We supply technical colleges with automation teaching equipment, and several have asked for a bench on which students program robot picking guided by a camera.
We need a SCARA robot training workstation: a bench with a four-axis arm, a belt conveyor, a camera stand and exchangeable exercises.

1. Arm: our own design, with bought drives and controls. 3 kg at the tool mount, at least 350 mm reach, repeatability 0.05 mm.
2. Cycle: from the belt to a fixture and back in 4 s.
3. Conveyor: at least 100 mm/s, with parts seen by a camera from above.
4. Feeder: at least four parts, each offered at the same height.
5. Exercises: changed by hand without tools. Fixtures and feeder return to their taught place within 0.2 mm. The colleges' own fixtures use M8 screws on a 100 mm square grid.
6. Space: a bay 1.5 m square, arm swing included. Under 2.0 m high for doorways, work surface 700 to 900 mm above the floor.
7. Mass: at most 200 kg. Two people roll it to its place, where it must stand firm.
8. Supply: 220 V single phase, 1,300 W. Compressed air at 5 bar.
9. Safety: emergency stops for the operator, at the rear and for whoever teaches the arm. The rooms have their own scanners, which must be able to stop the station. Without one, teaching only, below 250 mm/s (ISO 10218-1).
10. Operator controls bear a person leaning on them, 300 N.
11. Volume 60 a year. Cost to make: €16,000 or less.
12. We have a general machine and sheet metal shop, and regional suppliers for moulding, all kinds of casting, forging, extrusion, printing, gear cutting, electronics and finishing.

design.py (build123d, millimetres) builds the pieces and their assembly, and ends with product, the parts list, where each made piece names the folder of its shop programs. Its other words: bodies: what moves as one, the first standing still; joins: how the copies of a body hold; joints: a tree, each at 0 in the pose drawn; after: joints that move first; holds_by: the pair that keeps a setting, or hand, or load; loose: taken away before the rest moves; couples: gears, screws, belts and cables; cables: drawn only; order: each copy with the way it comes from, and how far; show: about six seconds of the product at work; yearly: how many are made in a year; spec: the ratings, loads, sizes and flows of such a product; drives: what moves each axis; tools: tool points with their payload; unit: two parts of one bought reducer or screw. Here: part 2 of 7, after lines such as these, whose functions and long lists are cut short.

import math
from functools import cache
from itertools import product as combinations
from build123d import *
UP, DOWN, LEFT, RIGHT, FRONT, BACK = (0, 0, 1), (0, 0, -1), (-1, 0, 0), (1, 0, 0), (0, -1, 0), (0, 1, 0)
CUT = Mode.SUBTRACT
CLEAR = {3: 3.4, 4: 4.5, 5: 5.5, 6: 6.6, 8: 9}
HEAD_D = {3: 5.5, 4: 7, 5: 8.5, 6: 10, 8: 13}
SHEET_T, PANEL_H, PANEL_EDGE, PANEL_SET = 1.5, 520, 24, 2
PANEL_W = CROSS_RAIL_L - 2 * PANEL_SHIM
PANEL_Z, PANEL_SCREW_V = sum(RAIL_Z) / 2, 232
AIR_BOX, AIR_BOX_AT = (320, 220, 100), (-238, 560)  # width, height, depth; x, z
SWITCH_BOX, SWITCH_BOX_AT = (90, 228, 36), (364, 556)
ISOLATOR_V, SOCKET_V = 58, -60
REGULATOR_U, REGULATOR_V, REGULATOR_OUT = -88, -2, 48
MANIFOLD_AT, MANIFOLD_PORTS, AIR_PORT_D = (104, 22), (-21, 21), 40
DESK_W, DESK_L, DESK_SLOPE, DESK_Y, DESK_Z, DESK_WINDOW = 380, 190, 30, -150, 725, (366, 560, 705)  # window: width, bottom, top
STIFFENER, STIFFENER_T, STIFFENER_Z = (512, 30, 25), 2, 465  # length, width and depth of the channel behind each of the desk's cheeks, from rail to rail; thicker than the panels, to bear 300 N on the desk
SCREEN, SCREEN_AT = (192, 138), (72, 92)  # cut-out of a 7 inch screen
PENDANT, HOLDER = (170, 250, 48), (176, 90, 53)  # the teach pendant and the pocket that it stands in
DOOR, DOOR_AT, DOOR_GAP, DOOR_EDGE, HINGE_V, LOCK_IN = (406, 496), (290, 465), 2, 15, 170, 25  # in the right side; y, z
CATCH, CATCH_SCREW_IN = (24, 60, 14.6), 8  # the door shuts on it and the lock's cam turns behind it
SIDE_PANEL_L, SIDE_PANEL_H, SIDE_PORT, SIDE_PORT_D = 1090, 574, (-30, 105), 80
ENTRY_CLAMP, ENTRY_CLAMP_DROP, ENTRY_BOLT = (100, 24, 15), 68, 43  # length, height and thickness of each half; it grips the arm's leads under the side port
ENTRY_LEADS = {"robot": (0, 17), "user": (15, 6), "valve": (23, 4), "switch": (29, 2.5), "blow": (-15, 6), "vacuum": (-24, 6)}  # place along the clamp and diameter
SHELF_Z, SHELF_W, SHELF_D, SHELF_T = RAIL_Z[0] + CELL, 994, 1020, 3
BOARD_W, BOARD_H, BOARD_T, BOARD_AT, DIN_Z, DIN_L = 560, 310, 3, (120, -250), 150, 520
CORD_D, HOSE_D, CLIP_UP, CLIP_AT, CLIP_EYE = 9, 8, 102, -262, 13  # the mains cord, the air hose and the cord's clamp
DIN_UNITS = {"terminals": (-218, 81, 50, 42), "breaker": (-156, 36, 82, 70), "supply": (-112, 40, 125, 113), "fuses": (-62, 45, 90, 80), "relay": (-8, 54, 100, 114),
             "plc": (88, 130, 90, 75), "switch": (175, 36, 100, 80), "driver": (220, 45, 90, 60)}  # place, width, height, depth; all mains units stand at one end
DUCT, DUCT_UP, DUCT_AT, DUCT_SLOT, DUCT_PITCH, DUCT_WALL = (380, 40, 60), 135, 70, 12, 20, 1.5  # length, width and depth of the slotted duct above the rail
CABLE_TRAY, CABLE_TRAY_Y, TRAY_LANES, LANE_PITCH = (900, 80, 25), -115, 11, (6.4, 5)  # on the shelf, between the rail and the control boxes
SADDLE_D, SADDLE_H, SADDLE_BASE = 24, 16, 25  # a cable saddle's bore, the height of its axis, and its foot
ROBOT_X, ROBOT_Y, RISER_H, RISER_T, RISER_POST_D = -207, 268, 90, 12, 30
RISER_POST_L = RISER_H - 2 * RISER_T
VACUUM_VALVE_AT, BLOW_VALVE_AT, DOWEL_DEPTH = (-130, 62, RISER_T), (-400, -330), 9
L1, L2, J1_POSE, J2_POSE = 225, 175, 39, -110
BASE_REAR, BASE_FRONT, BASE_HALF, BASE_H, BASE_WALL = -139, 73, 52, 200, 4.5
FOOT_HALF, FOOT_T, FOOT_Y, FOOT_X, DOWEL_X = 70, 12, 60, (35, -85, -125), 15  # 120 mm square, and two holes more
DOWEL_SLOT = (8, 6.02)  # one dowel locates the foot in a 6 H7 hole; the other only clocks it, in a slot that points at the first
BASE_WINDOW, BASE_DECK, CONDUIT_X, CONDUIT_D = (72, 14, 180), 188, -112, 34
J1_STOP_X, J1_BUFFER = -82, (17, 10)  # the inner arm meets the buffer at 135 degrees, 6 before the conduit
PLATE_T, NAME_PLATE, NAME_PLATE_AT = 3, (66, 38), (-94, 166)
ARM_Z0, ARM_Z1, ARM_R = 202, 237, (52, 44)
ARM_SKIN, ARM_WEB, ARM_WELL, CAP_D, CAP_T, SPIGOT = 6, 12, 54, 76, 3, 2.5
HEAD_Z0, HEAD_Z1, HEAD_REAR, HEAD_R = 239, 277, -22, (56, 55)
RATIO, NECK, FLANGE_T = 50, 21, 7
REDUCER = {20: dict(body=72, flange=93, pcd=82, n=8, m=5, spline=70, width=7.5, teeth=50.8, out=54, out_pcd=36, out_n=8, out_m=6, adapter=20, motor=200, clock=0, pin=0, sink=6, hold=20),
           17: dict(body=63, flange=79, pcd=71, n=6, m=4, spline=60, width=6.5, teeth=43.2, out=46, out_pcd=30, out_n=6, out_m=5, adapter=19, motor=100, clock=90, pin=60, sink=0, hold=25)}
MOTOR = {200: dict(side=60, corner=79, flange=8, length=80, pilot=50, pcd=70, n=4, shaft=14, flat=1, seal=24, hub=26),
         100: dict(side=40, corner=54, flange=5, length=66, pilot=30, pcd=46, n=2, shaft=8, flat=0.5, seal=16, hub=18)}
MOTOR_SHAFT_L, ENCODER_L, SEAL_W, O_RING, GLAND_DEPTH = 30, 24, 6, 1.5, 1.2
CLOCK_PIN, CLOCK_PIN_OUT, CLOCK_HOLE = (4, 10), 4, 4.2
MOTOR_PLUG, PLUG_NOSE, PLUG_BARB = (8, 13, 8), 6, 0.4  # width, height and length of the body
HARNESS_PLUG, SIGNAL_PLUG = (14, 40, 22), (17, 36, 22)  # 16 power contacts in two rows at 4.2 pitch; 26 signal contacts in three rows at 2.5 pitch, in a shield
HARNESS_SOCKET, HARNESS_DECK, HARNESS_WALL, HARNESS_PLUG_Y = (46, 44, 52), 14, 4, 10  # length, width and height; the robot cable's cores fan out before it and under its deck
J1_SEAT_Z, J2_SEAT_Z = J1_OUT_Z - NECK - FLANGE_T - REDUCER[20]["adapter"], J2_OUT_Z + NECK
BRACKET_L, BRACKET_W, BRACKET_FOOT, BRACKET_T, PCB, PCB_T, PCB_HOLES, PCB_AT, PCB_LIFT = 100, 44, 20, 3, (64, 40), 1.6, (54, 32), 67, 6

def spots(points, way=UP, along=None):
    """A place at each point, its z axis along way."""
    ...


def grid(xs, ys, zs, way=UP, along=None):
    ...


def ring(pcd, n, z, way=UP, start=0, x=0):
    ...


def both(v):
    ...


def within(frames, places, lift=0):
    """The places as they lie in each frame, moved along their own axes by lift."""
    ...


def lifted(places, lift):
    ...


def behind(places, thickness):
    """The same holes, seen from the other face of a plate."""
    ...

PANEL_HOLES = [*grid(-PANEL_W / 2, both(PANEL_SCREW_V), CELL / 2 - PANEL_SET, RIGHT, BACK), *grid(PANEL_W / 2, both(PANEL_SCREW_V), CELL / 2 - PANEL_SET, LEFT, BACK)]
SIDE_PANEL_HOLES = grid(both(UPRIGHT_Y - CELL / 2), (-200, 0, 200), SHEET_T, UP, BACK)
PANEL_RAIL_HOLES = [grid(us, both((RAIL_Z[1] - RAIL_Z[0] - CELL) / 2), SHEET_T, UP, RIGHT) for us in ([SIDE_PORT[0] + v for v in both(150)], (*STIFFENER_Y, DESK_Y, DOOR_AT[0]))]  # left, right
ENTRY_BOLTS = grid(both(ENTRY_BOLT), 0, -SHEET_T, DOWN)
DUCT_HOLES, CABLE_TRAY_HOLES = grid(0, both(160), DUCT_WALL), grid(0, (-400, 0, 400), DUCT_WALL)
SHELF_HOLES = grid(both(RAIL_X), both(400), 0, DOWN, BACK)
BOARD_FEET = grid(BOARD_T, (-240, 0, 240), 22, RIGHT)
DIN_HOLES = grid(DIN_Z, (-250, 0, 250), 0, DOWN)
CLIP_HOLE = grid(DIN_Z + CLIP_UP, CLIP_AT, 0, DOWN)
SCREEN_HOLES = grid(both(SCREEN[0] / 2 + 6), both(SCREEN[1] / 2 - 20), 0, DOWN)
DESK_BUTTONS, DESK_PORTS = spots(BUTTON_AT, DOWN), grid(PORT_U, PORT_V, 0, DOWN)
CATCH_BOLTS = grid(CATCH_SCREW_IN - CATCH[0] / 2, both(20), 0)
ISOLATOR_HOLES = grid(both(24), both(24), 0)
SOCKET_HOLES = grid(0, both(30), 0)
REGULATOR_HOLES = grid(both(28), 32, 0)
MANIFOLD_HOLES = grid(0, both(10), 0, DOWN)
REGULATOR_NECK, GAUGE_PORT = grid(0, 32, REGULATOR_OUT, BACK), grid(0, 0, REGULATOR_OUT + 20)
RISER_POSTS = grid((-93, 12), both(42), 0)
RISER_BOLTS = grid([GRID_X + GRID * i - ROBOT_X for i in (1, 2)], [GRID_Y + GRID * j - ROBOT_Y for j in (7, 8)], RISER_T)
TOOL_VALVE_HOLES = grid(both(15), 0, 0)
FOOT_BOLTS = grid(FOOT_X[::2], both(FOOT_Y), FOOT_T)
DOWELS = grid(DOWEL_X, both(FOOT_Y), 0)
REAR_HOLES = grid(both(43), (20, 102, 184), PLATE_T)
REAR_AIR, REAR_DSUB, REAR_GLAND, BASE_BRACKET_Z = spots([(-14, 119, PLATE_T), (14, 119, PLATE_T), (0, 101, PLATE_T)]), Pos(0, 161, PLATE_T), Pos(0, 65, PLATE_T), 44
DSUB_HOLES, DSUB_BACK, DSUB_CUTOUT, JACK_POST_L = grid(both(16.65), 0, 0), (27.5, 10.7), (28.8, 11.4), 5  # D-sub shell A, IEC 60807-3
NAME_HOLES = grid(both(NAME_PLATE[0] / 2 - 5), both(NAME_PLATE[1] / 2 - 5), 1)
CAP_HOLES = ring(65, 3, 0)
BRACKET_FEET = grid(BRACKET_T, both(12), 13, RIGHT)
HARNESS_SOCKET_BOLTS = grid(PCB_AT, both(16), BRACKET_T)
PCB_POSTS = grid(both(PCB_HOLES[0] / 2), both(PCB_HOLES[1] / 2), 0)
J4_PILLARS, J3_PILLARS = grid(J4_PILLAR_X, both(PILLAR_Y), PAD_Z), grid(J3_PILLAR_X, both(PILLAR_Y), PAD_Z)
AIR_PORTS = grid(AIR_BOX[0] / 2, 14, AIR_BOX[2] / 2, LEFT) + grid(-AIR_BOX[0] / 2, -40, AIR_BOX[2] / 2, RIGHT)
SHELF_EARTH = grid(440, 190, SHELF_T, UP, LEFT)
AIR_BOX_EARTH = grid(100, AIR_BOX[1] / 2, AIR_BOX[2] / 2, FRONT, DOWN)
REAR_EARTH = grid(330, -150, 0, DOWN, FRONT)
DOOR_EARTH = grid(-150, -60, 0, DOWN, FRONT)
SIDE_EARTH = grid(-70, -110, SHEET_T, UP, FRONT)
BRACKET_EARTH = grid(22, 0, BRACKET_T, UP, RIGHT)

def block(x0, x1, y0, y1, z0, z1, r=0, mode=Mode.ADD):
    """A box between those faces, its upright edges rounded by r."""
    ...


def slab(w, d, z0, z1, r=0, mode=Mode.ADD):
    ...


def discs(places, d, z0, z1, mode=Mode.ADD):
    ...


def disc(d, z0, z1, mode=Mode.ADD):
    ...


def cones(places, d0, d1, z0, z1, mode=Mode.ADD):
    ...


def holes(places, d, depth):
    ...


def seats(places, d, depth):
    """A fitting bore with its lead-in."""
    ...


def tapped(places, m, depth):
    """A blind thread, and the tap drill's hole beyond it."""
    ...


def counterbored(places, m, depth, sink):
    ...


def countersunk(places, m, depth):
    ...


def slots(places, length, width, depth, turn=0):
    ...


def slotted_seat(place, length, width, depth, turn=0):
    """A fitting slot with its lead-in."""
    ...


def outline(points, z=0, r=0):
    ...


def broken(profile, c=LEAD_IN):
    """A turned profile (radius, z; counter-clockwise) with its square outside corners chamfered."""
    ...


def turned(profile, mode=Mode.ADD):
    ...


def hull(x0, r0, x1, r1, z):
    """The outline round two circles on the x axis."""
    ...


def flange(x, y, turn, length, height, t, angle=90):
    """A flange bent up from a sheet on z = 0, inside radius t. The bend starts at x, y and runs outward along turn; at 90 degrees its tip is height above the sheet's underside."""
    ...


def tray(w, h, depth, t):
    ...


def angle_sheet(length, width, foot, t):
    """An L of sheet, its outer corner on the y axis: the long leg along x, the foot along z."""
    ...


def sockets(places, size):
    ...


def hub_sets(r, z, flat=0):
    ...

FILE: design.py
def panel_tray():
    tray(PANEL_W, PANEL_H, PANEL_EDGE, SHEET_T)
    holes(lifted(PANEL_HOLES, SHEET_T), CLEAR[6], SHEET_T)


def make_service_panel():
    with BuildPart() as panel:
        panel_tray()
        for (w, h, _), (x, z) in ((AIR_BOX, AIR_BOX_AT), (SWITCH_BOX, SWITCH_BOX_AT)):
            block(-x - w / 2, -x + w / 2, z - PANEL_Z - h / 2, z - PANEL_Z + h / 2, 0, SHEET_T, 1, CUT)
    return panel.part


def make_air_box():
    w, h, depth = AIR_BOX
    with BuildPart() as box:
        tray(w + 2 * SHEET_T, h + 2 * SHEET_T, depth, SHEET_T)
        holes(within(Pos(REGULATOR_U, REGULATOR_V, SHEET_T), REGULATOR_HOLES) + within(Pos(*MANIFOLD_AT) * FLIP, MANIFOLD_HOLES, SHEET_T), CLEAR[4], SHEET_T)
        holes(AIR_PORTS, AIR_PORT_D, SHEET_T)
        holes(AIR_BOX_EARTH, CLEAR[5], SHEET_T)
    return box.part


def make_switch_box():
    w, h, depth = SWITCH_BOX
    with BuildPart() as box:
        tray(w + 2 * SHEET_T, h + 2 * SHEET_T, depth, SHEET_T)
        holes(within(Pos(0, ISOLATOR_V, SHEET_T), ISOLATOR_HOLES) + within(Pos(0, SOCKET_V, SHEET_T), SOCKET_HOLES), CLEAR[4], SHEET_T)
        holes(grid(0, ISOLATOR_V, SHEET_T) + grid(0, SOCKET_V, SHEET_T), 46, SHEET_T)
    return box.part


def make_isolator():
    with BuildPart() as switch:
        slab(72, 72, 0, 9, 5)
        disc(44, -52, 0)
        holes(behind(ISOLATOR_HOLES, 0), 4, 7.5)
    return switch.part


def make_isolator_knob():
    with BuildPart() as knob:
        cones([Location()], 64, 58, 9, 20)
        block(-7, 7, -40, 28, 12, 36, 5)
    return knob.part


def make_mains_socket():
    with BuildPart() as socket:
        slab(86, 86, 0, 9, 4)  # 86-type wall plate, GB 1002 outlets
        disc(44, -26, 0)
        holes(behind(SOCKET_HOLES, 0), 4, 7.5)
        slots(grid(both(7), 14, 9), 9, 5, 7, 90)
        slots(grid(0, -3, 9) + grid(both(8), -17, 9), 7, 2.5, 7, 90)
    return socket.part


def make_regulator():
    """Filter-regulator on its wall bracket, with shut-off valve and tee; y is up."""
    with BuildPart() as unit:
        block(-36, 36, -10, 40, 0, 2, 1)
        block(-12, 12, -10, 10, 2, REGULATOR_OUT)
        block(-22, 22, -22, 22, REGULATOR_OUT - 20, REGULATOR_OUT + 20, 4)
        discs(grid(0, 0, REGULATOR_OUT, BACK), 36, -78, -22)
        discs(grid(0, 0, REGULATOR_OUT, BACK), 10, -94, -78)
        discs(grid(0, 6, REGULATOR_OUT, RIGHT), 14, -44, 138)
        block(34, 76, -18, 24, REGULATOR_OUT - 16, REGULATOR_OUT + 16, 3)
        discs(grid((96, 122), 6, REGULATOR_OUT, BACK), 13, -14, 18)
        discs(REGULATOR_NECK, 24, -10, 0)
        holes(GAUGE_PORT, 10, 8)
        holes(lifted(REGULATOR_HOLES, 2), CLEAR[4], 2)
        holes(grid(138, 6, REGULATOR_OUT, RIGHT), 6.1, 182)
        holes(grid(-44, 6, REGULATOR_OUT, LEFT), 8.1, 18)
    return unit.part


def make_regulator_knob():
    with BuildPart() as knob:
        discs(grid(0, 0, REGULATOR_OUT, BACK), 40, 22, 40)
        cones(grid(0, 0, REGULATOR_OUT, BACK), 36, 32, 40, 92)
        holes(REGULATOR_NECK, 24, 10)
    return knob.part


def make_gauge():
    with BuildPart() as gauge:
        disc(32, REGULATOR_OUT + 20, REGULATOR_OUT + 34)
        discs(GAUGE_PORT, 10, -7, 0)
        disc(27, REGULATOR_OUT + 32, REGULATOR_OUT + 34, CUT)
    return gauge.part


def make_manifold():
    with BuildPart() as manifold:
        slab(24, 58, 0, 20, 2)
        holes(MANIFOLD_HOLES, 4, 7.5)
        holes(grid(0, MANIFOLD_PORTS, 20) + grid(12, 0, 10, RIGHT), 6.1, 10)
        discs(grid(0, 0, 11, BACK), 5, -23, 23, CUT)
    return manifold.part


def make_operator_panel():
    """A sloping desk, y down its face: two cheeks and the underside fold back to the cabinet, where they are welded."""
    t, half, rise = SHEET_T, DESK_W / 2 - 2 * SHEET_T, DESK_L / 2 / math.tan(math.radians(DESK_SLOPE))
    with BuildPart() as panel:
        block(-half, half, 0, DESK_L, 0, t)
        for side in both(1):
            flange(side * half, DESK_L / 2, 90 - side * 90, DESK_L, rise - 1, t)
        for y in (0, DESK_L):
            extrude(Plane.YZ.offset(-DESK_W) * outline([(y, 2 * t), (DESK_L / 2, 2 * t + rise), (y, 2 * t + rise)]), 2 * DESK_W, dir=RIGHT, mode=CUT)
        flange(0, DESK_L, 90, 2 * half, DESK_L + 2 * t, t, 90 + DESK_SLOPE)
        block(SCREEN_AT[0] - SCREEN[0] / 2, SCREEN_AT[0] + SCREEN[0] / 2, SCREEN_AT[1] - SCREEN[1] / 2, SCREEN_AT[1] + SCREEN[1] / 2, 0, t, 1, CUT)
        holes(within(Pos(*SCREEN_AT), SCREEN_HOLES), 3, t)
        holes(DESK_BUTTONS + DESK_PORTS, 22.3, t)  # IEC 60947-5-1 push buttons
    return panel.part


def make_rear_panel():
    with BuildPart() as panel:
        panel_tray()
        holes(within(BACK_PANEL.inverse(), STOPS[1:]), 22.3, SHEET_T)
        holes(within(BACK_PANEL.inverse(), CORD_GLANDS[1:]), 16.5, SHEET_T)
        holes(REAR_EARTH, CLEAR[5], SHEET_T)
    return panel.part


def make_pendant_holder():
    """The front of a pocket; its sides and floor fold back to the rear panel, where they are welded."""
    (w, h, depth), t = HOLDER, SHEET_T
    with BuildPart() as holder:
        block(2 * t - w / 2, w / 2 - 2 * t, 2 * t, h, 0, t)
        for side in both(1):
            flange(side * (w / 2 - 2 * t), h / 2 + t, 90 - side * 90, h - 2 * t, depth, t)
        flange(0, 2 * t, -90, w - 4 * t, depth, t)
    return holder.part


def make_teach_pendant():
    """It stands on z = 0 and faces +y: screen, stop button, mode key and, under the left hand, the enabling switch."""
    w, h, depth = PENDANT
    with BuildPart() as pendant:
        slab(w, depth, 0, h, 10)
        block(-60, 60, depth / 2 - 0.6, depth / 2, 100, 190, 0, CUT)
        discs(grid(-50, depth / 2, h - 32, BACK), 20, 0, 10)
        discs(grid(-50, depth / 2, h - 32, BACK), 32, 10, 22)
        discs(grid(50, depth / 2, h - 32, BACK), 18, 0, 6)
        slots(grid(50, depth / 2 + 6, h - 32, BACK), 8, 2, 5)
        block(w / 2, w / 2 + 5, -8, 8, 110, 180, 2)
    return pendant.part


def make_touch_screen():
    with BuildPart() as screen:
        slab(SCREEN[0] + 26, SCREEN[1] + 16, -9, 0, 6)
        slab(SCREEN[0] - 1, SCREEN[1] - 1, 0, 32, 3)
        slab(154, 86, -9, -8.4, 0, CUT)
        counterbored(lifted(SCREEN_HOLES, 9), 3, 9, 4)
    return screen.part


def side_sheet(rail_holes):
    slab(SIDE_PANEL_L, SIDE_PANEL_H, 0, SHEET_T, 3)
    holes(SIDE_PANEL_HOLES + rail_holes, CLEAR[6], SHEET_T)
    holes(SIDE_EARTH, CLEAR[5], SHEET_T)


def vents(xs, ys):
    slots(grid(xs, [y + 16 * k for y in ys for k in range(6)], SHEET_T), 140, 6, SHEET_T)


def make_side_panel():
    with BuildPart() as panel:
        side_sheet(PANEL_RAIL_HOLES[0])
        holes(grid(*SIDE_PORT, SHEET_T), SIDE_PORT_D, SHEET_T)
        holes(within(SIDES[0].inverse() * ENTRY, ENTRY_BOLTS), CLEAR[5], SHEET_T)
        vents(both(300), (-180, 100))
    return panel.part


def hinge_holes(side):
    return spots([(side * x, y, 0) for x, y in zip(BUTT_HINGE_HX, BUTT_HINGE_HY)])


def make_door_panel():
    here, (width, low, high), (y, z), (w, h) = SIDES[1].inverse(), DESK_WINDOW, DOOR_AT, (v + 2 * DOOR_GAP for v in DOOR)
    with BuildPart() as panel:
        side_sheet(PANEL_RAIL_HOLES[1])
        block(y - w / 2, y + w / 2, z - PANEL_Z - h / 2, z - PANEL_Z + h / 2, 0, SHEET_T, 1, CUT)
        block(DESK_Y - width / 2, DESK_Y + width / 2, low - PANEL_Z, high - PANEL_Z, 0, SHEET_T, 8, CUT)
        holes(within(here, within(HINGES, hinge_holes(-1))), 4.2, SHEET_T)
        holes(within(here * DOOR_CATCH, CATCH_BOLTS, SHEET_T), CLEAR[4], SHEET_T)
        holes(within(here, [CORD_GLANDS[0], HOSE_GLAND]), 16.5, SHEET_T)
        vents(-240, [-180])
    return panel.part


def make_desk_stiffener():
    """A channel; its back is spot-welded to the inside of the door panel."""
    (length, w, depth), t = STIFFENER, STIFFENER_T
    with BuildPart() as stiffener:
        slab(length, w - 4 * t, 0, t)
        for side in both(1):
            flange(0, side * (w / 2 - 2 * t), side * 90, length, depth, t)
    return stiffener.part


def make_entry_clamp():
    """One of two halves. Its rubber inserts are drawn as one with it and squeezed to the leads' sizes"""
    length, height, t = ENTRY_CLAMP
    with BuildPart() as half:
        slab(length, height, 0, t, 3)
        for x, d in ENTRY_LEADS.values():
            holes(grid(x, height / 2, t, BACK), d, height)
        holes(lifted(ENTRY_BOLTS, -SHEET_T), CLEAR[5], t)
    return half.part


def make_door():
    (w, h), here = DOOR, DOOR_LEAF.inverse()
    with BuildPart() as door:
        slab(w, h - 4 * SHEET_T, 0, SHEET_T)
        for side in both(1):
            flange(0, side * (h / 2 - 2 * SHEET_T), side * 90, w, DOOR_EDGE, SHEET_T)
        holes(within(here, within(HINGES, hinge_holes(1))), 4.2, SHEET_T)
        with BuildSketch(Plane(here * DOOR_LOCK)) as keyed:
            Circle(CAM_LOCK_D / 2 + 0.15)
            Rectangle(2 * CAM_LOCK_D, CAM_LOCK_FLAT + 0.3, mode=Mode.INTERSECT)
        extrude(keyed.sketch, -SHEET_T, mode=CUT)
        holes(DOOR_EARTH, CLEAR[5], SHEET_T)
        vents(0, (-180, 100))
    return door.part


def make_door_catch():
    with BuildPart() as catch:
        slab(*CATCH[:2], -CATCH[2], 0, 2)
        holes(CATCH_BOLTS, 4, CATCH[2])
    return catch.part


def make_shelf():
    with BuildPart() as shelf:
        slab(SHELF_W, SHELF_D - 20, 0, SHELF_T, 2)
        for side in both(1):
            block(-460, 460, *sorted((side * (SHELF_D / 2 - 10), side * (SHELF_D / 2 - 2 * SHELF_T))), 0, SHELF_T)
            flange(0, side * (SHELF_D / 2 - 2 * SHELF_T), side * 90, 920, 40, SHELF_T)
        holes(SHELF_HOLES, CLEAR[6], SHELF_T)
        holes(within(SHELF.inverse(), ON_SHELF + within(TRAY_SEAT, CABLE_TRAY_HOLES, -DUCT_WALL)) + SHELF_EARTH, CLEAR[5], SHELF_T)
        holes(within(SHELF.inverse() * BLOW_VALVE, TOOL_VALVE_HOLES), CLEAR[3], SHELF_T)
    return shelf.part


def make_control_box(size, feet):
    w, d, h = size
    with BuildPart() as box:
        slab(w + 40, d, 0, 2, 3)
        slab(w, d, 2, h, 3)
        slots(grid(w / 2, [v * d / 10 for v in range(-3, 4)], h / 2, RIGHT, UP), h * 0.6, 8, 2)
        for k in range(-3, 4):
            block(k * w / 8 - 10, k * w / 8 + 10, -d / 2 - 10, -d / 2, h / 2 - 10, h / 2 + 10)
        holes(feet, CLEAR[5], 2)
    return box.part


def make_electrical_board():
    with BuildPart() as board:
        angle_sheet(BOARD_H, BOARD_W, 40, BOARD_T)
        holes(BOARD_FEET + DIN_HOLES + CLIP_HOLE + within(BOARD.inverse() * DUCT_SEAT, DUCT_HOLES, -DUCT_WALL), CLEAR[5], BOARD_T)
    return board.part


def channel(length, w, depth):
    """A trough along y, open at the top."""
    slab(w, length, 0, depth)
    slab(w - 2 * DUCT_WALL, length, DUCT_WALL, depth, 0, CUT)


def make_wiring_duct():
    length, w, depth = DUCT
    with BuildPart() as duct:
        channel(*DUCT)
        with GridLocations(0, DUCT_PITCH, 1, length // DUCT_PITCH):
            with Locations((0, 0, depth / 2 + 8)):
                Box(w, DUCT_SLOT, depth, mode=CUT)
        holes(DUCT_HOLES, CLEAR[5], DUCT_WALL)
    return duct.part


def make_duct_cover():
    length, w, _ = DUCT
    with BuildPart() as cover:
        channel(length, w + 2 * DUCT_WALL, 6)  # its snap beads are left out
    return cover.part


def make_cable_tray():
    with BuildPart() as trough:
        channel(*CABLE_TRAY)
        holes(CABLE_TRAY_HOLES, CLEAR[5], DUCT_WALL)
    return trough.part


def make_cable_saddle():
    """The leads run along x, and are pressed in through the slit at its top."""
    eye = grid(0, 0, SADDLE_H, RIGHT)
    with BuildPart() as saddle:
        slab(SADDLE_BASE, SADDLE_BASE, 0, 3, 3)
        discs(eye, SADDLE_D + 3, -5, 5)
        discs(eye, SADDLE_D, -5, 5, CUT)
        block(-5, 5, -1, 1, SADDLE_H, SADDLE_H + SADDLE_D, 0, CUT)
    return saddle.part


def make_din_rail():
    half = [(12.5, 1), (12.5, 7.5), (17.5, 7.5), (17.5, 6.5), (13.5, 6.5), (13.5, 0)]  # EN 60715 TH 35 x 7.5
    with BuildPart() as rail:
        extrude(Plane.XZ.offset(DIN_L / 2) * outline(half + [(-u, v) for u, v in half[::-1]]), DIN_L, dir=BACK)
        holes(within(Pos(-DIN_Z, 0, 0), behind(DIN_HOLES, 1)), CLEAR[5], 1)
    return rail.part


def make_cord_clamp():
    eye = grid(-CLIP_EYE, 0, CORD_D / 2 + 1, BACK)
    with BuildPart() as clamp:
        block(-CLIP_EYE, 7, -6, 6, 0, 1)
        discs(eye, CORD_D + 2, -6, 6)
        discs(eye, CORD_D, -6, 6, CUT)
        holes(grid(0, 0, 1), CLEAR[5], 1)
    return clamp.part


def make_din_unit(kind):
    _, w, h, depth = DIN_UNITS[kind]
    with BuildPart() as unit:
        slab(h, w, 4.5, depth * 0.7)
        slab(h * 0.55, w, depth * 0.7, depth)
        slab(35, w, 6.5, 7.5, 0, CUT)
        slab(34, w, 4.5, 6.5, 0, CUT)
        for x0, x1, z0 in ((16, 17.5, 7.5), (19, 20.5, 4.5)):
            block(x0, x1, -w / 2, w / 2, z0, 22, 0, CUT)  # frees the latch's arm
        holes(grid(both(h * 0.39), [9 * (k - (w // 9 - 1) / 2) for k in range(w // 9)], depth * 0.7), 4.5, 5)
    return unit.part


# ---- Catalogue units

PLANETARY_GEAR_MOTOR_D = 36  # gearbox diameter
PLANETARY_GEAR_MOTOR_MOTOR = 35.8  # motor diameter
PLANETARY_GEAR_MOTOR_GEAR = 39.5  # gearbox length, longer with each stage
PLANETARY_GEAR_MOTOR_CAN = 57  # motor length behind it
PLANETARY_GEAR_MOTOR_ENC = 14  # encoder's length behind the motor, without its plug; 0 without one
PLANETARY_GEAR_MOTOR_SHAFT = 8  # shaft diameter
PLANETARY_GEAR_MOTOR_FLAT = 7  # shaft thickness at the flat
PLANETARY_GEAR_MOTOR_CUT = 15  # length of the flat
PLANETARY_GEAR_MOTOR_E = 20  # shaft length from the front face
PLANETARY_GEAR_MOTOR_BOSS = 22  # centring boss diameter
PLANETARY_GEAR_MOTOR_BH = 2.5  # centring boss height
PLANETARY_GEAR_MOTOR_PCD = 28  # bolt circle
PLANETARY_GEAR_MOTOR_N = 4  # tapped holes
PLANETARY_GEAR_MOTOR_MS = 3  # thread of the holes
PLANETARY_GEAR_MOTOR_DEEP = 7  # depth of the holes


def make_planetary_gear_motor_gearbox():
    with BuildPart() as box:
        with Locations((0, 0, -PLANETARY_GEAR_MOTOR_GEAR / 2)):
            Cylinder(PLANETARY_GEAR_MOTOR_D / 2, PLANETARY_GEAR_MOTOR_GEAR)
        chamfer(box.edges(), 0.4)
        with BuildSketch(Plane.XY.offset(-PLANETARY_GEAR_MOTOR_DEEP - 1), Plane.XY.offset(2 - PLANETARY_GEAR_MOTOR_GEAR)):
            Circle(PLANETARY_GEAR_MOTOR_D / 2)
            Circle(PLANETARY_GEAR_MOTOR_D / 2 - 0.4, mode=Mode.SUBTRACT)
        extrude(amount=0.5, mode=Mode.SUBTRACT)  # joints of front cover, ring gear and motor flange
        with Locations((0, 0, PLANETARY_GEAR_MOTOR_BH / 2)):
            Cylinder(PLANETARY_GEAR_MOTOR_BOSS / 2, PLANETARY_GEAR_MOTOR_BH)
        with PolarLocations(PLANETARY_GEAR_MOTOR_PCD / 2, PLANETARY_GEAR_MOTOR_N, 45):
            Cylinder(PLANETARY_GEAR_MOTOR_MS / 2, 2 * PLANETARY_GEAR_MOTOR_DEEP, mode=Mode.SUBTRACT)
        Cylinder(PLANETARY_GEAR_MOTOR_SHAFT / 2 + 0.1, 2 * PLANETARY_GEAR_MOTOR_DEEP, mode=Mode.SUBTRACT)
    return box.part


def make_planetary_gear_motor_motor():
    end = -PLANETARY_GEAR_MOTOR_GEAR - PLANETARY_GEAR_MOTOR_CAN
    with BuildPart() as motor:
        with Locations((0, 0, end + PLANETARY_GEAR_MOTOR_CAN / 2)):
            Cylinder(PLANETARY_GEAR_MOTOR_MOTOR / 2, PLANETARY_GEAR_MOTOR_CAN)
        fillet(motor.edges().group_by(Axis.Z)[0], PLANETARY_GEAR_MOTOR_MOTOR * 0.03)
        with Locations((0, 0, end + PLANETARY_GEAR_MOTOR_CAN * 0.45)):
            Cylinder(PLANETARY_GEAR_MOTOR_MOTOR / 2 + 0.08, PLANETARY_GEAR_MOTOR_CAN * 0.6)  # flux ring rolled round the can
        if PLANETARY_GEAR_MOTOR_ENC:
            with Locations((0, 0, end - PLANETARY_GEAR_MOTOR_ENC / 2)):
                Cylinder(PLANETARY_GEAR_MOTOR_MOTOR * 0.45, PLANETARY_GEAR_MOTOR_ENC)  # encoder under its cap
            with Locations((0, -PLANETARY_GEAR_MOTOR_MOTOR * 0.2, end - PLANETARY_GEAR_MOTOR_ENC - 2)):
                Box(15, 5, 5)  # six-way plug
            with Locations((0, -PLANETARY_GEAR_MOTOR_MOTOR * 0.2, end - PLANETARY_GEAR_MOTOR_ENC - 3)):
                Box(13, 3.6, 4, mode=Mode.SUBTRACT)
        else:
            with Locations((0, 0, end - 1)):
                Cylinder(PLANETARY_GEAR_MOTOR_MOTOR * 0.16, 2)  # rear bearing
            with Locations((PLANETARY_GEAR_MOTOR_MOTOR * 0.33, 0, end - 2.5), (-PLANETARY_GEAR_MOTOR_MOTOR * 0.33, 0, end - 2.5)):
                Box(0.5, PLANETARY_GEAR_MOTOR_MOTOR * 0.09, 7)  # terminals
    return motor.part


def make_planetary_gear_motor_shaft():
    with BuildPart() as shaft:
        with Locations((0, 0, (PLANETARY_GEAR_MOTOR_E - PLANETARY_GEAR_MOTOR_DEEP) / 2)):
            Cylinder(PLANETARY_GEAR_MOTOR_SHAFT / 2, PLANETARY_GEAR_MOTOR_E + PLANETARY_GEAR_MOTOR_DEEP)
        chamfer(shaft.edges().group_by(Axis.Z)[-1], 0.4)
        with Locations((PLANETARY_GEAR_MOTOR_FLAT, 0, PLANETARY_GEAR_MOTOR_E - PLANETARY_GEAR_MOTOR_CUT / 2)):
            Box(PLANETARY_GEAR_MOTOR_SHAFT, PLANETARY_GEAR_MOTOR_SHAFT, PLANETARY_GEAR_MOTOR_CUT, mode=Mode.SUBTRACT)  # the flat
    return shaft.part


EMERGENCY_STOP_D = 22  # threaded body in the hole
EMERGENCY_STOP_COLLAR = 29.5  # collar diameter
EMERGENCY_STOP_COLLAR_H = 11  # collar height
EMERGENCY_STOP_HEAD = 40  # mushroom head diameter
EMERGENCY_STOP_HEAD_H = 19  # head height
EMERGENCY_STOP_RISE = 39  # head's top above the panel, without a key
EMERGENCY_STOP_TRAVEL = 5  # travel to the latch
EMERGENCY_STOP_KEY_D = 0  # lock barrel in the head, 0 for twist release
EMERGENCY_STOP_PANEL = 2  # panel thickness that it is drawn for
EMERGENCY_STOP_MAX_PANEL = 5  # thickest panel
EMERGENCY_STOP_NUT = 29  # fixing ring diameter
EMERGENCY_STOP_NUT_H = 6  # fixing ring height
EMERGENCY_STOP_DEEP = 47  # depth behind the panel's front, without solder tabs
EMERGENCY_STOP_BLOCK_W = 10  # width of one contact block
EMERGENCY_STOP_BLOCK_L = 38  # length of the contact blocks
EMERGENCY_STOP_BLOCKS = 2  # contact blocks side by side
EMERGENCY_STOP_SCREW = 5.5  # head of a terminal screw, turned from behind (0: solder tabs)
EMERGENCY_STOP_TERM_W = 0  # solder tab's width (0: screw terminals)
EMERGENCY_STOP_TERM_T = 0  # solder tab's thickness
EMERGENCY_STOP_TERM_L = 0  # solder tab's length

def make_emergency_stop_body():
    with BuildPart() as body:
        Cylinder(EMERGENCY_STOP_COLLAR / 2, EMERGENCY_STOP_COLLAR_H, align=(Align.CENTER, Align.CENTER, Align.MIN))
        fillet(body.edges().group_by(Axis.Z)[-1], 1.2)
        Cylinder(EMERGENCY_STOP_D / 2, EMERGENCY_STOP_MAX_PANEL + EMERGENCY_STOP_NUT_H + 2, rotation=(180, 0, 0), align=(Align.CENTER, Align.CENTER, Align.MIN))
        with Locations((0, 0, EMERGENCY_STOP_COLLAR_H)):
            Cylinder(0.41 * EMERGENCY_STOP_D + 0.15, 2 * EMERGENCY_STOP_TRAVEL + 2, mode=Mode.SUBTRACT)  # the head's stem slides here
    return body.part


def make_emergency_stop_head():
    with BuildPart() as head:
        with Locations((0, 0, EMERGENCY_STOP_RISE - EMERGENCY_STOP_HEAD_H / 2)):
            Cylinder(EMERGENCY_STOP_HEAD / 2, EMERGENCY_STOP_HEAD_H)
        fillet(head.edges().group_by(Axis.Z)[-1], 0.5 * EMERGENCY_STOP_HEAD_H)
        fillet(head.edges().group_by(Axis.Z)[0], 1.5)
        with Locations((0, 0, EMERGENCY_STOP_COLLAR_H - 0.8)):
            Cylinder(0.41 * EMERGENCY_STOP_D, EMERGENCY_STOP_RISE - EMERGENCY_STOP_COLLAR_H - 2, align=(Align.CENTER, Align.CENTER, Align.MIN))
        if EMERGENCY_STOP_KEY_D:
            with Locations((0, 0, EMERGENCY_STOP_RISE - 1)):
                Cylinder(EMERGENCY_STOP_KEY_D / 2, 5, align=(Align.CENTER, Align.CENTER, Align.MIN))
            with Locations((0, 0, EMERGENCY_STOP_RISE + 4)):
                Box(2, 0.55 * EMERGENCY_STOP_KEY_D, 6, mode=Mode.SUBTRACT)  # keyway
        else:
            with BuildSketch(Plane.XY.offset(EMERGENCY_STOP_RISE)):  # arrows that show the way to turn
                for a in (0, 120, 240):
                    SlotArc(CenterArc((0, 0), 0.19 * EMERGENCY_STOP_HEAD, a, 60), 0.035 * EMERGENCY_STOP_HEAD)
                    with Locations(Location((0.19 * EMERGENCY_STOP_HEAD * math.cos(math.radians(a)), 0.19 * EMERGENCY_STOP_HEAD * math.sin(math.radians(a)), 0), (0, 0, a + 30))):
                        RegularPolygon(0.07 * EMERGENCY_STOP_HEAD, 3)
            extrude(amount=-0.7, mode=Mode.SUBTRACT)
    return head.part


def make_emergency_stop_nut():
    with BuildPart() as nut:
        with Locations((0, 0, -EMERGENCY_STOP_PANEL - EMERGENCY_STOP_NUT_H / 2)):
            Cylinder(EMERGENCY_STOP_NUT / 2, EMERGENCY_STOP_NUT_H)
            with PolarLocations(EMERGENCY_STOP_NUT / 2, 12):
                Cylinder(0.05 * EMERGENCY_STOP_NUT, EMERGENCY_STOP_NUT_H, mode=Mode.SUBTRACT)
            Cylinder(EMERGENCY_STOP_D / 2, EMERGENCY_STOP_NUT_H, mode=Mode.SUBTRACT)
    return nut.part


def make_emergency_stop_contacts():
    top = -EMERGENCY_STOP_MAX_PANEL - EMERGENCY_STOP_NUT_H - 2
    with BuildPart() as contacts:
        with Locations((0, 0, top - 3)):
            Box(EMERGENCY_STOP_COLLAR, EMERGENCY_STOP_COLLAR, 6)  # coupling on the body's end
        fillet(contacts.edges().filter_by(Axis.Z), 2)
        with Locations((0, 0, (top - 6 - EMERGENCY_STOP_DEEP) / 2)):
            with GridLocations(EMERGENCY_STOP_BLOCK_W, 0, EMERGENCY_STOP_BLOCKS, 1):
                Box(EMERGENCY_STOP_BLOCK_W - 0.3, EMERGENCY_STOP_BLOCK_L, EMERGENCY_STOP_DEEP + top - 6)
        if EMERGENCY_STOP_SCREW:
            with GridLocations(EMERGENCY_STOP_BLOCK_W, EMERGENCY_STOP_BLOCK_L, EMERGENCY_STOP_BLOCKS, 2):
                with Locations((0, 0, 8 - EMERGENCY_STOP_DEEP)):
                    Box(4.5, 12, 4.5, mode=Mode.SUBTRACT)  # the wire goes in at the block's end
            with GridLocations(EMERGENCY_STOP_BLOCK_W, EMERGENCY_STOP_BLOCK_L - 10, EMERGENCY_STOP_BLOCKS, 2):
                with Locations((0, 0, -EMERGENCY_STOP_DEEP)):
                    Cylinder(EMERGENCY_STOP_SCREW / 2 + 0.5, 6, mode=Mode.SUBTRACT)
                with Locations((0, 0, 2.2 - EMERGENCY_STOP_DEEP)):
                    Cylinder(EMERGENCY_STOP_SCREW / 2, 2.4)  # terminal screw, sunk
                with Locations((0, 0, 1 - EMERGENCY_STOP_DEEP)):
                    Box(EMERGENCY_STOP_SCREW, 1, 1.6, mode=Mode.SUBTRACT)
        else:
            with Locations((0, 0, -EMERGENCY_STOP_DEEP - EMERGENCY_STOP_TERM_L / 2)):
                with GridLocations(EMERGENCY_STOP_BLOCK_W, EMERGENCY_STOP_BLOCK_L - 1.6 * EMERGENCY_STOP_TERM_W, EMERGENCY_STOP_BLOCKS, 2):
                    Box(EMERGENCY_STOP_TERM_W, EMERGENCY_STOP_TERM_T, EMERGENCY_STOP_TERM_L)
    return contacts.part


CAM_LOCK_D = 19  # barrel's thread
CAM_LOCK_FLAT = 16  # barrel across its two flats
CAM_LOCK_L = 16  # barrel length under the head
CAM_LOCK_HEAD = 23  # head diameter
CAM_LOCK_HEADH = 2.5  # head height
CAM_LOCK_PLUG = 13  # plug diameter
CAM_LOCK_AF = 22  # nut across flats
CAM_LOCK_NUT = 3  # nut thickness
CAM_LOCK_DOOR = SHEET_T  # door thickness that the nut is drawn for
CAM_LOCK_CAM = 35  # cam length from the plug's axis
CAM_LOCK_CAMW = 16  # cam width
CAM_LOCK_CAMT = 2  # cam thickness
CAM_LOCK_OFFSET = 0  # cam's tip stands back from its root by; turned over, it stands forward
CAM_LOCK_SCREW = 8  # cam screw's head, across flats
CAM_LOCK_KEYW = 7.5  # key blade width
CAM_LOCK_KEYL = 16  # key blade length in the plug


def make_cam_lock_barrel():
    with BuildPart() as barrel:
        Cylinder(CAM_LOCK_D / 2, CAM_LOCK_L, align=(Align.CENTER, Align.CENTER, Align.MAX))
        Box(CAM_LOCK_D, CAM_LOCK_FLAT, 2 * CAM_LOCK_L, mode=Mode.INTERSECT)
        Cylinder(CAM_LOCK_HEAD / 2, CAM_LOCK_HEADH, align=(Align.CENTER, Align.CENTER, Align.MIN))
        chamfer(barrel.edges().group_by(Axis.Z)[-1], 0.4 * CAM_LOCK_HEADH)
        Cylinder(CAM_LOCK_PLUG / 2 + 0.05, 3 * CAM_LOCK_L, mode=Mode.SUBTRACT)
    return barrel.part


def make_cam_lock_plug():
    root = -CAM_LOCK_L - 0.2  # the cam's near side
    with BuildPart() as plug:
        with Locations((0, 0, CAM_LOCK_HEADH)):
            Cylinder(CAM_LOCK_PLUG / 2, CAM_LOCK_HEADH + CAM_LOCK_L + 0.2, align=(Align.CENTER, Align.CENTER, Align.MAX))
            Box(2.3, CAM_LOCK_KEYW + 0.3, 2 * CAM_LOCK_KEYL + 1, mode=Mode.SUBTRACT)  # keyway
        with BuildSketch(Plane.XY.offset(root - CAM_LOCK_CAMT)):
            Circle(CAM_LOCK_CAMW / 2)
            Rectangle(CAM_LOCK_CAMW / 2 + 4, CAM_LOCK_CAMW, align=(Align.MIN, Align.CENTER))
        extrude(amount=CAM_LOCK_CAMT)
        with Locations((CAM_LOCK_CAMW / 2 + 2, 0, root)):  # the step of an offset cam
            Box(CAM_LOCK_CAMT, CAM_LOCK_CAMW, CAM_LOCK_OFFSET + CAM_LOCK_CAMT, align=(Align.MIN, Align.CENTER, Align.MAX))
        with Locations((CAM_LOCK_CAMW / 2 + 2, 0, root - CAM_LOCK_OFFSET)):
            Box(CAM_LOCK_CAM - CAM_LOCK_CAMW / 2 - 2, CAM_LOCK_CAMW, CAM_LOCK_CAMT, align=(Align.MIN, Align.CENTER, Align.MAX))
        fillet(plug.edges().filter_by(Axis.Z).group_by(Axis.X)[-1], 3)
        with BuildSketch(Plane.XY.offset(root - 5.5)):
            RegularPolygon(CAM_LOCK_SCREW / 2, 6, major_radius=False)
        extrude(amount=5.5 - CAM_LOCK_CAMT)  # the cam's screw
    return plug.part


def make_cam_lock_nut():
    with BuildPart() as nut:
        with BuildSketch(Plane.XY.offset(-CAM_LOCK_DOOR - CAM_LOCK_NUT)):
            RegularPolygon(CAM_LOCK_AF / 2, 6, major_radius=False)
            Circle(CAM_LOCK_D / 2 + 0.05, mode=Mode.SUBTRACT)
        extrude(amount=CAM_LOCK_NUT)
    return nut.part


BUTT_HINGE_L = 60  # length along the pin
BUTT_HINGE_W = 40  # width, open flat
BUTT_HINGE_T = 1.2  # leaf thickness
BUTT_HINGE_K = 5.2  # knuckle diameter
BUTT_HINGE_PIN = 2.8  # pin diameter
BUTT_HINGE_N = 5  # knuckles
BUTT_HINGE_HOLE = 3.9  # screw hole
BUTT_HINGE_SINK = 6.3  # countersink diameter, 90 degrees
BUTT_HINGE_HX = [11.5, 11.5, 11.5]  # each hole of a leaf: from the pin's axis
BUTT_HINGE_HY = [-22, 0, 22]  # each hole of a leaf: along the pin, from the middle


def butt_hinge_helper(side, knuckles):
    pitch = BUTT_HINGE_L / BUTT_HINGE_N
    leaf_w = BUTT_HINGE_W / 2 - BUTT_HINGE_K / 2 - 0.2
    with BuildPart() as leaf:
        with Locations((side * (BUTT_HINGE_W - leaf_w) / 2, 0, BUTT_HINGE_T / 2)):
            Box(leaf_w, BUTT_HINGE_L, BUTT_HINGE_T)
        fillet(leaf.edges().filter_by(Axis.Z).group_by(Axis.X)[-1 if side > 0 else 0], BUTT_HINGE_T / 2)
        for k in knuckles:
            y = -BUTT_HINGE_L / 2 + (k + 0.5) * pitch
            wide = pitch - 0.15 * (0 < k < BUTT_HINGE_N - 1)  # play between the knuckles
            with Locations((side * (BUTT_HINGE_K / 4 + 0.1), y, BUTT_HINGE_T / 2)):
                Box(BUTT_HINGE_K / 2 + 0.2, wide, BUTT_HINGE_T)
            with Locations(Location((0, y, BUTT_HINGE_K / 2), (90, 0, 0))):
                Cylinder(BUTT_HINGE_K / 2, wide)
        with Locations(*[(side * x, y, BUTT_HINGE_T) for x, y in zip(BUTT_HINGE_HX, BUTT_HINGE_HY)]):
            CounterSinkHole(BUTT_HINGE_HOLE / 2, BUTT_HINGE_SINK / 2, counter_sink_angle=90)
    return leaf.part


def make_butt_hinge_fixed_leaf():
    with BuildPart() as leaf:
        add(butt_hinge_helper(-1, range(0, BUTT_HINGE_N, 2)))
        with Locations(Location((0, -BUTT_HINGE_L / 2, BUTT_HINGE_K / 2), (90, 0, 0)), Location((0, BUTT_HINGE_L / 2, BUTT_HINGE_K / 2), (90, 0, 0))):
            Cylinder(BUTT_HINGE_PIN / 2 + 0.12, 0.8, mode=Mode.SUBTRACT)  # shows the pin's end
        with Locations(Location((0, 0, BUTT_HINGE_K / 2), (90, 0, 0))):
            Cylinder(BUTT_HINGE_PIN / 2, BUTT_HINGE_L)  # the pin, pressed tight in this leaf
    return leaf.part


def make_butt_hinge_moving_leaf():
    with BuildPart() as leaf:
        add(butt_hinge_helper(1, range(1, BUTT_HINGE_N, 2)))
        with Locations(Location((0, 0, BUTT_HINGE_K / 2), (90, 0, 0))):
            Cylinder(BUTT_HINGE_PIN / 2 + 0.03, BUTT_HINGE_L, mode=Mode.SUBTRACT)
    return leaf.part


# ---- Riser

def make_riser_foot():
    with BuildPart() as plate:
        block(-158, 77, -85, 85, 0, RISER_T, 6)
        holes(RISER_BOLTS, CLEAR[8], RISER_T)
        countersunk(behind(RISER_POSTS, 0), 8, RISER_T)
        holes(within(Pos(VACUUM_VALVE_AT), TOOL_VALVE_HOLES), 3, RISER_T)
    return plate.part


def pillar_profile(d, length):
    return broken([(0, 0), (d / 2, 0), (d / 2, length), (0, length)])


def make_pillar(d, length, m):
    with BuildPart() as pillar:
        turned(pillar_profile(d, length))
        tapped(grid(0, 0, 0, DOWN) + grid(0, 0, length), m, 2.5 * m)
    return pillar.part


def make_riser_post():
    return make_pillar(RISER_POST_D, RISER_POST_L, 8)


def make_riser_top():
    with BuildPart() as plate:
        block(BASE_REAR, BASE_FRONT, -FOOT_HALF, FOOT_HALF, -RISER_T, 0, 5)
        countersunk(RISER_POSTS, 8, RISER_T)
        holes(lifted(FOOT_BOLTS, -FOOT_T), 8, RISER_T)
        seats(DOWELS, 6, DOWEL_DEPTH + 1)
    return plate.part


def make_tool_valve():
    with BuildPart() as valve:
        slab(52, 20, 0, 15, 1)
        disc(10, 15, 29)
        holes(lifted(TOOL_VALVE_HOLES, 15), CLEAR[3], 15)
    return valve.part


# ---- Motors and reducers

def motor_bolts(watts, z=0, way=UP):
    return ring(MOTOR[watts]["pcd"], MOTOR[watts]["n"], z, way, 45)


def motor_plan(watts, z):
    size = MOTOR[watts]
    with BuildSketch(Plane.XY.offset(z)) as plan:
        Rectangle(size["side"], size["side"])
        Circle(size["corner"] / 2, mode=Mode.INTERSECT)
    return plan.sketch


def motor_sockets(watts):
    """The mouths of the power socket and of the encoder's, in the sides of their outlets."""
    size = MOTOR[watts]
    return [Plane((-size["side"] / 2 - 4.5, y, z - size["length"]), x_dir=RIGHT, z_dir=BACK).location for y, z in ((8, 13), (7, -11))]


def make_motor(watts):
    """Frame and stator: the flange face on z = 0, the shaft along +z, the lead's outlet on -x."""
    size = MOTOR[watts]
    side, length = size["side"], size["length"]
    with BuildPart() as motor:
        extrude(motor_plan(watts, 0), -length)
        turned(broken([(0, 0), (size["pilot"] / 2 - 0.01, 0), (size["pilot"] / 2 - 0.01, 2.5), (0, 2.5)], 0.3))
        discs(ring(size["pcd"] + 3, 4, 0, start=45), 12, -length, -size["flange"], CUT)
        holes(motor_bolts(watts), CLEAR[4], size["flange"])
        block(-side / 2 - 9, -side / 2, -8, 8, -length + 4, -length + 22, 1)
        sockets(motor_sockets(watts)[:1], MOTOR_PLUG)
        disc(size["shaft"] + 0.06, -length, 3, CUT)
        disc(side / 2 + 1, 10 - length, -12, CUT)
    return motor.part


def make_encoder(watts):
    size = MOTOR[watts]
    side, length = size["side"], size["length"]
    with BuildPart() as encoder:
        extrude(motor_plan(watts, -length), -ENCODER_L)
        chamfer(encoder.edges().group_by(Axis.Z)[0], 2)
        discs(ring(size["pcd"] + 3, 4, 0, start=45), 12, -length - ENCODER_L, -length, CUT)
        block(-side / 2 - 9, -side / 2, -7, 7, -length - 18, -length - 4, 1)
        sockets(motor_sockets(watts)[1:], MOTOR_PLUG)
    return encoder.part


def make_rotor(watts, round_l):
    """The flats for the set screws face +x and +y."""
    size = MOTOR[watts]
    r, core, end = size["shaft"] / 2, size["side"] / 4, 1 - size["length"]
    with BuildPart() as rotor:
        turned(broken([(0, end), (r, end), (r, end + 9.1), (core, end + 9.1), (core, -12.1), (r, -12.1), (r, MOTOR_SHAFT_L), (0, MOTOR_SHAFT_L)]))
        block(r - size["flat"], r + 1, -r, r, round_l, MOTOR_SHAFT_L, 0, CUT)
        block(-r, r, r - size["flat"], r + 1, round_l, MOTOR_SHAFT_L, 0, CUT)
    return rotor.part


def reducer_bolts(frame, z=0, way=UP):
    return ring(REDUCER[frame]["pcd"], REDUCER[frame]["n"], z, way, 180 / REDUCER[frame]["n"])


def holding_bolts(frame, z=0, way=UP):
    """Two screws that keep reducer and adapter together until the flange screws are in."""
    return ring(REDUCER[frame]["pcd"], 2, z, way, REDUCER[frame]["clock"] + 90)


def clock_pin(frame, z=0, way=UP):
    """The pin that lines the drive's bolt holes up with those of its seat."""
    return ring(REDUCER[frame]["pcd"], 1, z, way, REDUCER[frame]["pin"])


def output_bolts(frame, z=0, way=UP):
    return ring(REDUCER[frame]["out_pcd"], REDUCER[frame]["out_n"], z, way)


def make_reducer_ring(frame):
    """Outer ring of the crossed roller bearing, with its rollers and the mounting flange. The output face is z = 0."""
    size = REDUCER[frame]
    race, back = size["out"] / 2 + 0.05, -NECK - FLANGE_T
    with BuildPart() as outer:
        turned(broken([(race, back), (size["flange"] / 2 - 0.02, back), (size["flange"] / 2 - 0.02, -NECK), (size["body"] / 2 - 0.02, -NECK), (size["body"] / 2 - 0.02, -3),
                       (race, -3), (race, -6), (race - 3, -9), (race, -12)]))
        holes(reducer_bolts(frame, -NECK), CLEAR[size["m"]], FLANGE_T)
        holes(holding_bolts(frame, -NECK), 3, FLANGE_T)
        holes(clock_pin(frame, -NECK), CLOCK_HOLE, FLANGE_T)
    return outer.part


def make_circular_spline(frame):
    size = REDUCER[frame]
    top = -NECK - FLANGE_T
    with BuildPart() as spline:
        turned([(size["teeth"] / 2, top - size["width"]), (size["spline"] / 2 - 0.52, top - size["width"]), (size["spline"] / 2 - 0.02, top - size["width"] + 0.5), (size["spline"] / 2 - 0.02, top), (size["teeth"] / 2, top)])
    return spline.part


def make_flexspline(frame):
    """The cup, with the output hub that is the bearing's inner ring."""
    size = REDUCER[frame]
    r, cup, mouth = size["out"] / 2, size["teeth"] / 2 - 0.1, -NECK - FLANGE_T - size["width"]
    with BuildPart() as flexspline:
        turned([(0, -15), (cup - 2, -15), (cup - 1, -16), (cup - 1, mouth), (cup, mouth), (cup, -14), (r, -14), (r, -12), (r - 3, -9), (r, -6), (r, -0.5), (r - 0.5, 0), (0, 0)])
        holes(output_bolts(frame), size["out_m"], 10)
    return flexspline.part


def wave_sets(frame, sunk=0):
    return hub_sets(MOTOR[REDUCER[frame]["motor"]]["hub"] / 2 - sunk, -NECK - 2.5)


def make_wave_generator(frame):
    size = REDUCER[frame]
    motor, top = MOTOR[size["motor"]], -NECK - FLANGE_T
    r, low, end = size["teeth"] / 2 - 1.2, top - size["width"] + 0.3, top - size["adapter"] + MOTOR_SHAFT_L  # its bore bottoms on the shaft's end
    with BuildPart() as plug:
        turned([(motor["shaft"] / 2, low), (r, low), (r, top), (r - 1.2, top), (r - 1.2, top - 3), (r - 4.4, top - 3), (r - 4.4, top), (motor["hub"] / 2, top),
                (motor["hub"] / 2, end + 1.2), (2, end + 1.2), (2, end), (motor["shaft"] / 2, end)])
        discs(ring(2 * r - 5.6, 23, 0), 3, top - 3, top - 1)
        holes(wave_sets(frame), 4, motor["hub"] / 2 - 2)
    return plug.part


def seal_height(frame):
    return REDUCER[frame]["adapter"] - REDUCER[frame]["width"] - 0.5 - SEAL_W


def adapter_profile(frame):
    """From the motor's face up: motor pilot, shoulder and seat of the lip seal, recess for the circular spline, O-ring gland."""
    size = REDUCER[frame]
    motor, t, spline = MOTOR[size["motor"]], size["adapter"], size["spline"] / 2
    floor, neck = seal_height(frame) + SEAL_W, motor["shaft"] / 2 + 2
    return broken([(motor["pilot"] / 2, 0), (size["flange"] / 2 - 0.02, 0), (size["flange"] / 2 - 0.02, t), (spline + 2, t), (spline + 2, t - GLAND_DEPTH), (spline, t - GLAND_DEPTH), (spline, floor),
                   (motor["seal"] / 2, floor), (motor["seal"] / 2, floor - SEAL_W), (neck, floor - SEAL_W), (neck, 3), (motor["pilot"] / 2, 3)], 0.4)


def make_adapter(frame):
    size = REDUCER[frame]
    with BuildPart() as adapter:
        turned(adapter_profile(frame))
        holes(reducer_bolts(frame, 0, DOWN), CLEAR[size["m"]], size["adapter"])
        tapped(within(Rot(0, 0, size["clock"]), motor_bolts(size["motor"], 0, DOWN)), 4, 9.2)
        holes(holding_bolts(frame, 0, DOWN), CLEAR[3], size["adapter"])
        if size["sink"]:  # this face stands on the base's seat
            holes(holding_bolts(frame, 0, DOWN), HEAD_D[3] + 1, size["sink"])
            seats(clock_pin(frame, 0, DOWN), CLOCK_PIN[0], CLOCK_PIN[1] - CLOCK_PIN_OUT + 1)
    return adapter.part


def make_j1_adapter():
    return make_adapter(20)


def make_j2_adapter():
    return make_adapter(17)


# ---- Base

def base_plan(half, z):
    """The front leans back from the parting plane y = 0 by its draft."""
    front = BASE_FRONT - half * math.tan(math.radians(1.2))
    plan = outline([(BASE_REAR, -half), (front, -half), (BASE_FRONT, 0), (front, half), (BASE_REAR, half)], z)
    return plan.fillet_2d(5, [v for v in plan.vertices() if v.X > 0 and abs(v.Y) > 1])


def base_room(low=0):
    """What the core leaves free: the motor room under the reducer's well, and the harness room behind it."""
    half, well = BASE_HALF - BASE_WALL, J1_SEAT_Z - 12
    with BuildPart() as room:
        side = outline([(BASE_REAR + 10, low - 10), (BASE_FRONT - 6, low - 10), (BASE_FRONT - 6, well), (-54, well), (-54, BASE_DECK), (BASE_REAR + 10, BASE_DECK)], 0, 5)
        extrude(Plane.XZ.offset(-half) * side, 2 * half, dir=FRONT)
        fillet([e for e in room.edges() if abs(abs(e.center().Y) - half) < 0.01], 3)
        slab(64, 64, well - 1, J1_SEAT_Z + 3, 10)
        block(-42, -20, -10, 10, well - 1, J1_SEAT_Z + 3, 4)
        with BuildSketch(Plane.YZ.offset(BASE_REAR - 3)):
            with Locations((0, sum(BASE_WINDOW[1:]) / 2)):
                RectangleRounded(BASE_WINDOW[0], BASE_WINDOW[2] - BASE_WINDOW[1], 6)
        extrude(amount=16)
    return room.part


def make_base():
    with BuildPart() as base:
        extrude(base_plan(BASE_HALF, 0), BASE_H, dir=UP)
        extrude(base_plan(FOOT_HALF, 0), FOOT_T, dir=UP)
        add(base_room(), mode=CUT)
        seats(grid(0, 0, BASE_H), REDUCER[20]["flange"], BASE_H - J1_SEAT_Z)
        holes(reducer_bolts(20, J1_SEAT_Z), 5, 12)
        holes(clock_pin(20, J1_SEAT_Z), CLOCK_HOLE, 12)
        holes(grid(CONDUIT_X, 0, BASE_H), 32, BASE_H - BASE_DECK + 5)
        holes(grid(J1_STOP_X, 0, BASE_H), 8, BASE_H - BASE_DECK)
        holes(grid(FOOT_X, both(FOOT_Y), FOOT_T), CLEAR[8], FOOT_T)
        seats(behind(DOWELS[:1], 0), 6, FOOT_T)
        slotted_seat(behind(DOWELS[1:], 0)[0], *DOWEL_SLOT, FOOT_T, 90)
        holes(within(REAR_FACE, REAR_HOLES, -PLATE_T), 4, 14)
        holes(within(NAME_FACE, NAME_HOLES, -1), 3, BASE_WALL)
    return base.part


def dsub_cutout(place, t):
    with BuildSketch(Plane(place)) as plan:
        RectangleRounded(*DSUB_CUTOUT, 1)
    extrude(plan.sketch, -t, mode=CUT)
    holes(within(place, DSUB_HOLES), 3, t)


def make_connector_plate():
    with BuildPart() as plate:
        block(-50, 50, 8, 196, 0, PLATE_T, 4)
        holes(REAR_HOLES + within(REAR_FACE.inverse() * BASE_BRACKET, behind(BRACKET_FEET, BRACKET_T + PLATE_T)), CLEAR[4], PLATE_T)
        holes(REAR_AIR, 8.2, PLATE_T)
        holes([REAR_GLAND], 32.5, PLATE_T)
        dsub_cutout(REAR_DSUB, PLATE_T)
    return plate.part


def make_name_plate():
    with BuildPart() as plate:
        slab(*NAME_PLATE, 0, 1, 2)
        holes(NAME_HOLES, CLEAR[3], 1)
    return plate.part


def make_harness_bracket():
    with BuildPart() as bracket:
        angle_sheet(BRACKET_L, BRACKET_W, BRACKET_FOOT, BRACKET_T)
        holes(BRACKET_FEET, CLEAR[4], BRACKET_T)
        holes(within(Pos(PCB_AT, 0, BRACKET_T), PCB_POSTS), 3, BRACKET_T)
        holes(BRACKET_EARTH, CLEAR[5], BRACKET_T)
        holes(HARNESS_SOCKET_BOLTS, CLEAR[3], BRACKET_T)
    return bracket.part


def harness_sockets():
    """In the bracket's coordinates: the mouths for the conduit's power plug and for its signal plug, which face up."""
    return grid(PCB_AT, both(HARNESS_PLUG_Y), -HARNESS_SOCKET[2], DOWN, BACK)


def make_harness_socket():
    """A surface housing, open at both ends; the robot cable's cores enter its two inserts from below."""
    length, width, height = HARNESS_SOCKET
    x0, x1, room = PCB_AT - length / 2, PCB_AT + length / 2, width / 2 - HARNESS_WALL
    with BuildPart() as socket:
        block(x0, x1, -width / 2, width / 2, -height, 0, 1)
        block(x0, x1, -room, room, HARNESS_DECK - height, 0, 0, CUT)
        discs(lifted(HARNESS_SOCKET_BOLTS, -BRACKET_T), 8, -10, 0)
        holes(lifted(HARNESS_SOCKET_BOLTS, -BRACKET_T), 3, 8)
        for mouth, size in zip(harness_sockets(), (HARNESS_PLUG, SIGNAL_PLUG)):
            sockets([mouth], size)
    return socket.part


def make_circuit_board(pegs=()):
    with BuildPart() as board:
        slab(*PCB, 0, PCB_T)
        holes(lifted(PCB_POSTS, PCB_T), 3.2, PCB_T)
        for peg in pegs:
            holes(grid(*peg, PCB_T), 2.64, PCB_T)
    return board.part


def make_battery_board():
    return make_circuit_board([(-23.25, 6), (23.25, -6)])  # the AA holder's fixing holes


def make_brake_board():
    return make_circuit_board()


# ---- Inner arm

def arm_blank(stock=0):
    """The casting, parted at its top face, with four pockets between ribs underneath."""
    lean = lambda z: (ARM_Z1 - z) * math.tan(math.radians(1.2))
    side = lambda x: ARM_R[0] + (ARM_R[1] - ARM_R[0]) * x / L1 - ARM_SKIN - 1
    with BuildPart() as arm:
        loft([hull(0, ARM_R[0] - lean(z), L1, ARM_R[1] - lean(z), z) for z in (ARM_Z0 - stock, ARM_Z1 + stock)])
        for (x0, x1), way in combinations(((44, 110), (115, 182)), both(1)):
            plan = lambda z, g: outline([(x0 + g, way * (2.5 + g)), (x1 - g, way * (2.5 + g)), (x1 - g, way * (side(x1) - g)), (x0 + g, way * (side(x0) - g))], z, 7 - g)
            pocket = Solid.make_loft([plan(z, (z - ARM_Z0) * 0.03).outer_wire() for z in (ARM_Z0 - 3, ARM_Z1 - ARM_SKIN)])
            add(pocket.fillet(3, pocket.edges().group_by(Axis.Z)[-1]), mode=CUT)
    return arm.part


def make_inner_arm():
    with BuildPart() as arm:
        add(arm_blank())
        for frame, face in ((20, ARM_TOP), (17, ARM_UNDER)):
            size, depth = REDUCER[frame], ARM_Z1 - ARM_Z0
            holes([face], CAP_D + 0.4, CAP_T)
            holes([face], ARM_WELL, depth - SPIGOT - ARM_WEB)
            tapped(within(face, CAP_HOLES, -CAP_T), 3, 7)
            holes(within(face, output_bolts(frame)), CLEAR[size["out_m"]], depth)
            seats(behind([face], depth), size["out"] + 0.02, SPIGOT)
    return arm.part


def make_arm_cap():
    with BuildPart() as cap:
        disc(CAP_D, -CAP_T, 0)
        countersunk(CAP_HOLES, 3, CAP_T)
    return cap.part


# ---- Outer arm

def chassis_pads():
    return J4_PILLARS + J3_PILLARS + within(HEAD_BRACKET, BRACKET_FEET, -BRACKET_T)


def rooted(feature):
    """A rib or boss with the fillet by which it grows from the chassis floor; the fillet runs out just under the floor."""
    size = feature.bounding_box()
    whole = feature + Solid.make_box(size.size.X + 8, size.size.Y + 8, 0.8, Plane(size.min - (4, 4, 0)))
    floor = whole.faces().filter_by(Plane.XY).sort_by(Axis.Z)[1]
    return whole.fillet(2.5, floor.inner_wires()[0].edges())


def chassis_plan(z, inset):
    return hull(HEAD_REAR, HEAD_R[0] - inset, L2, HEAD_R[1] - inset, z)
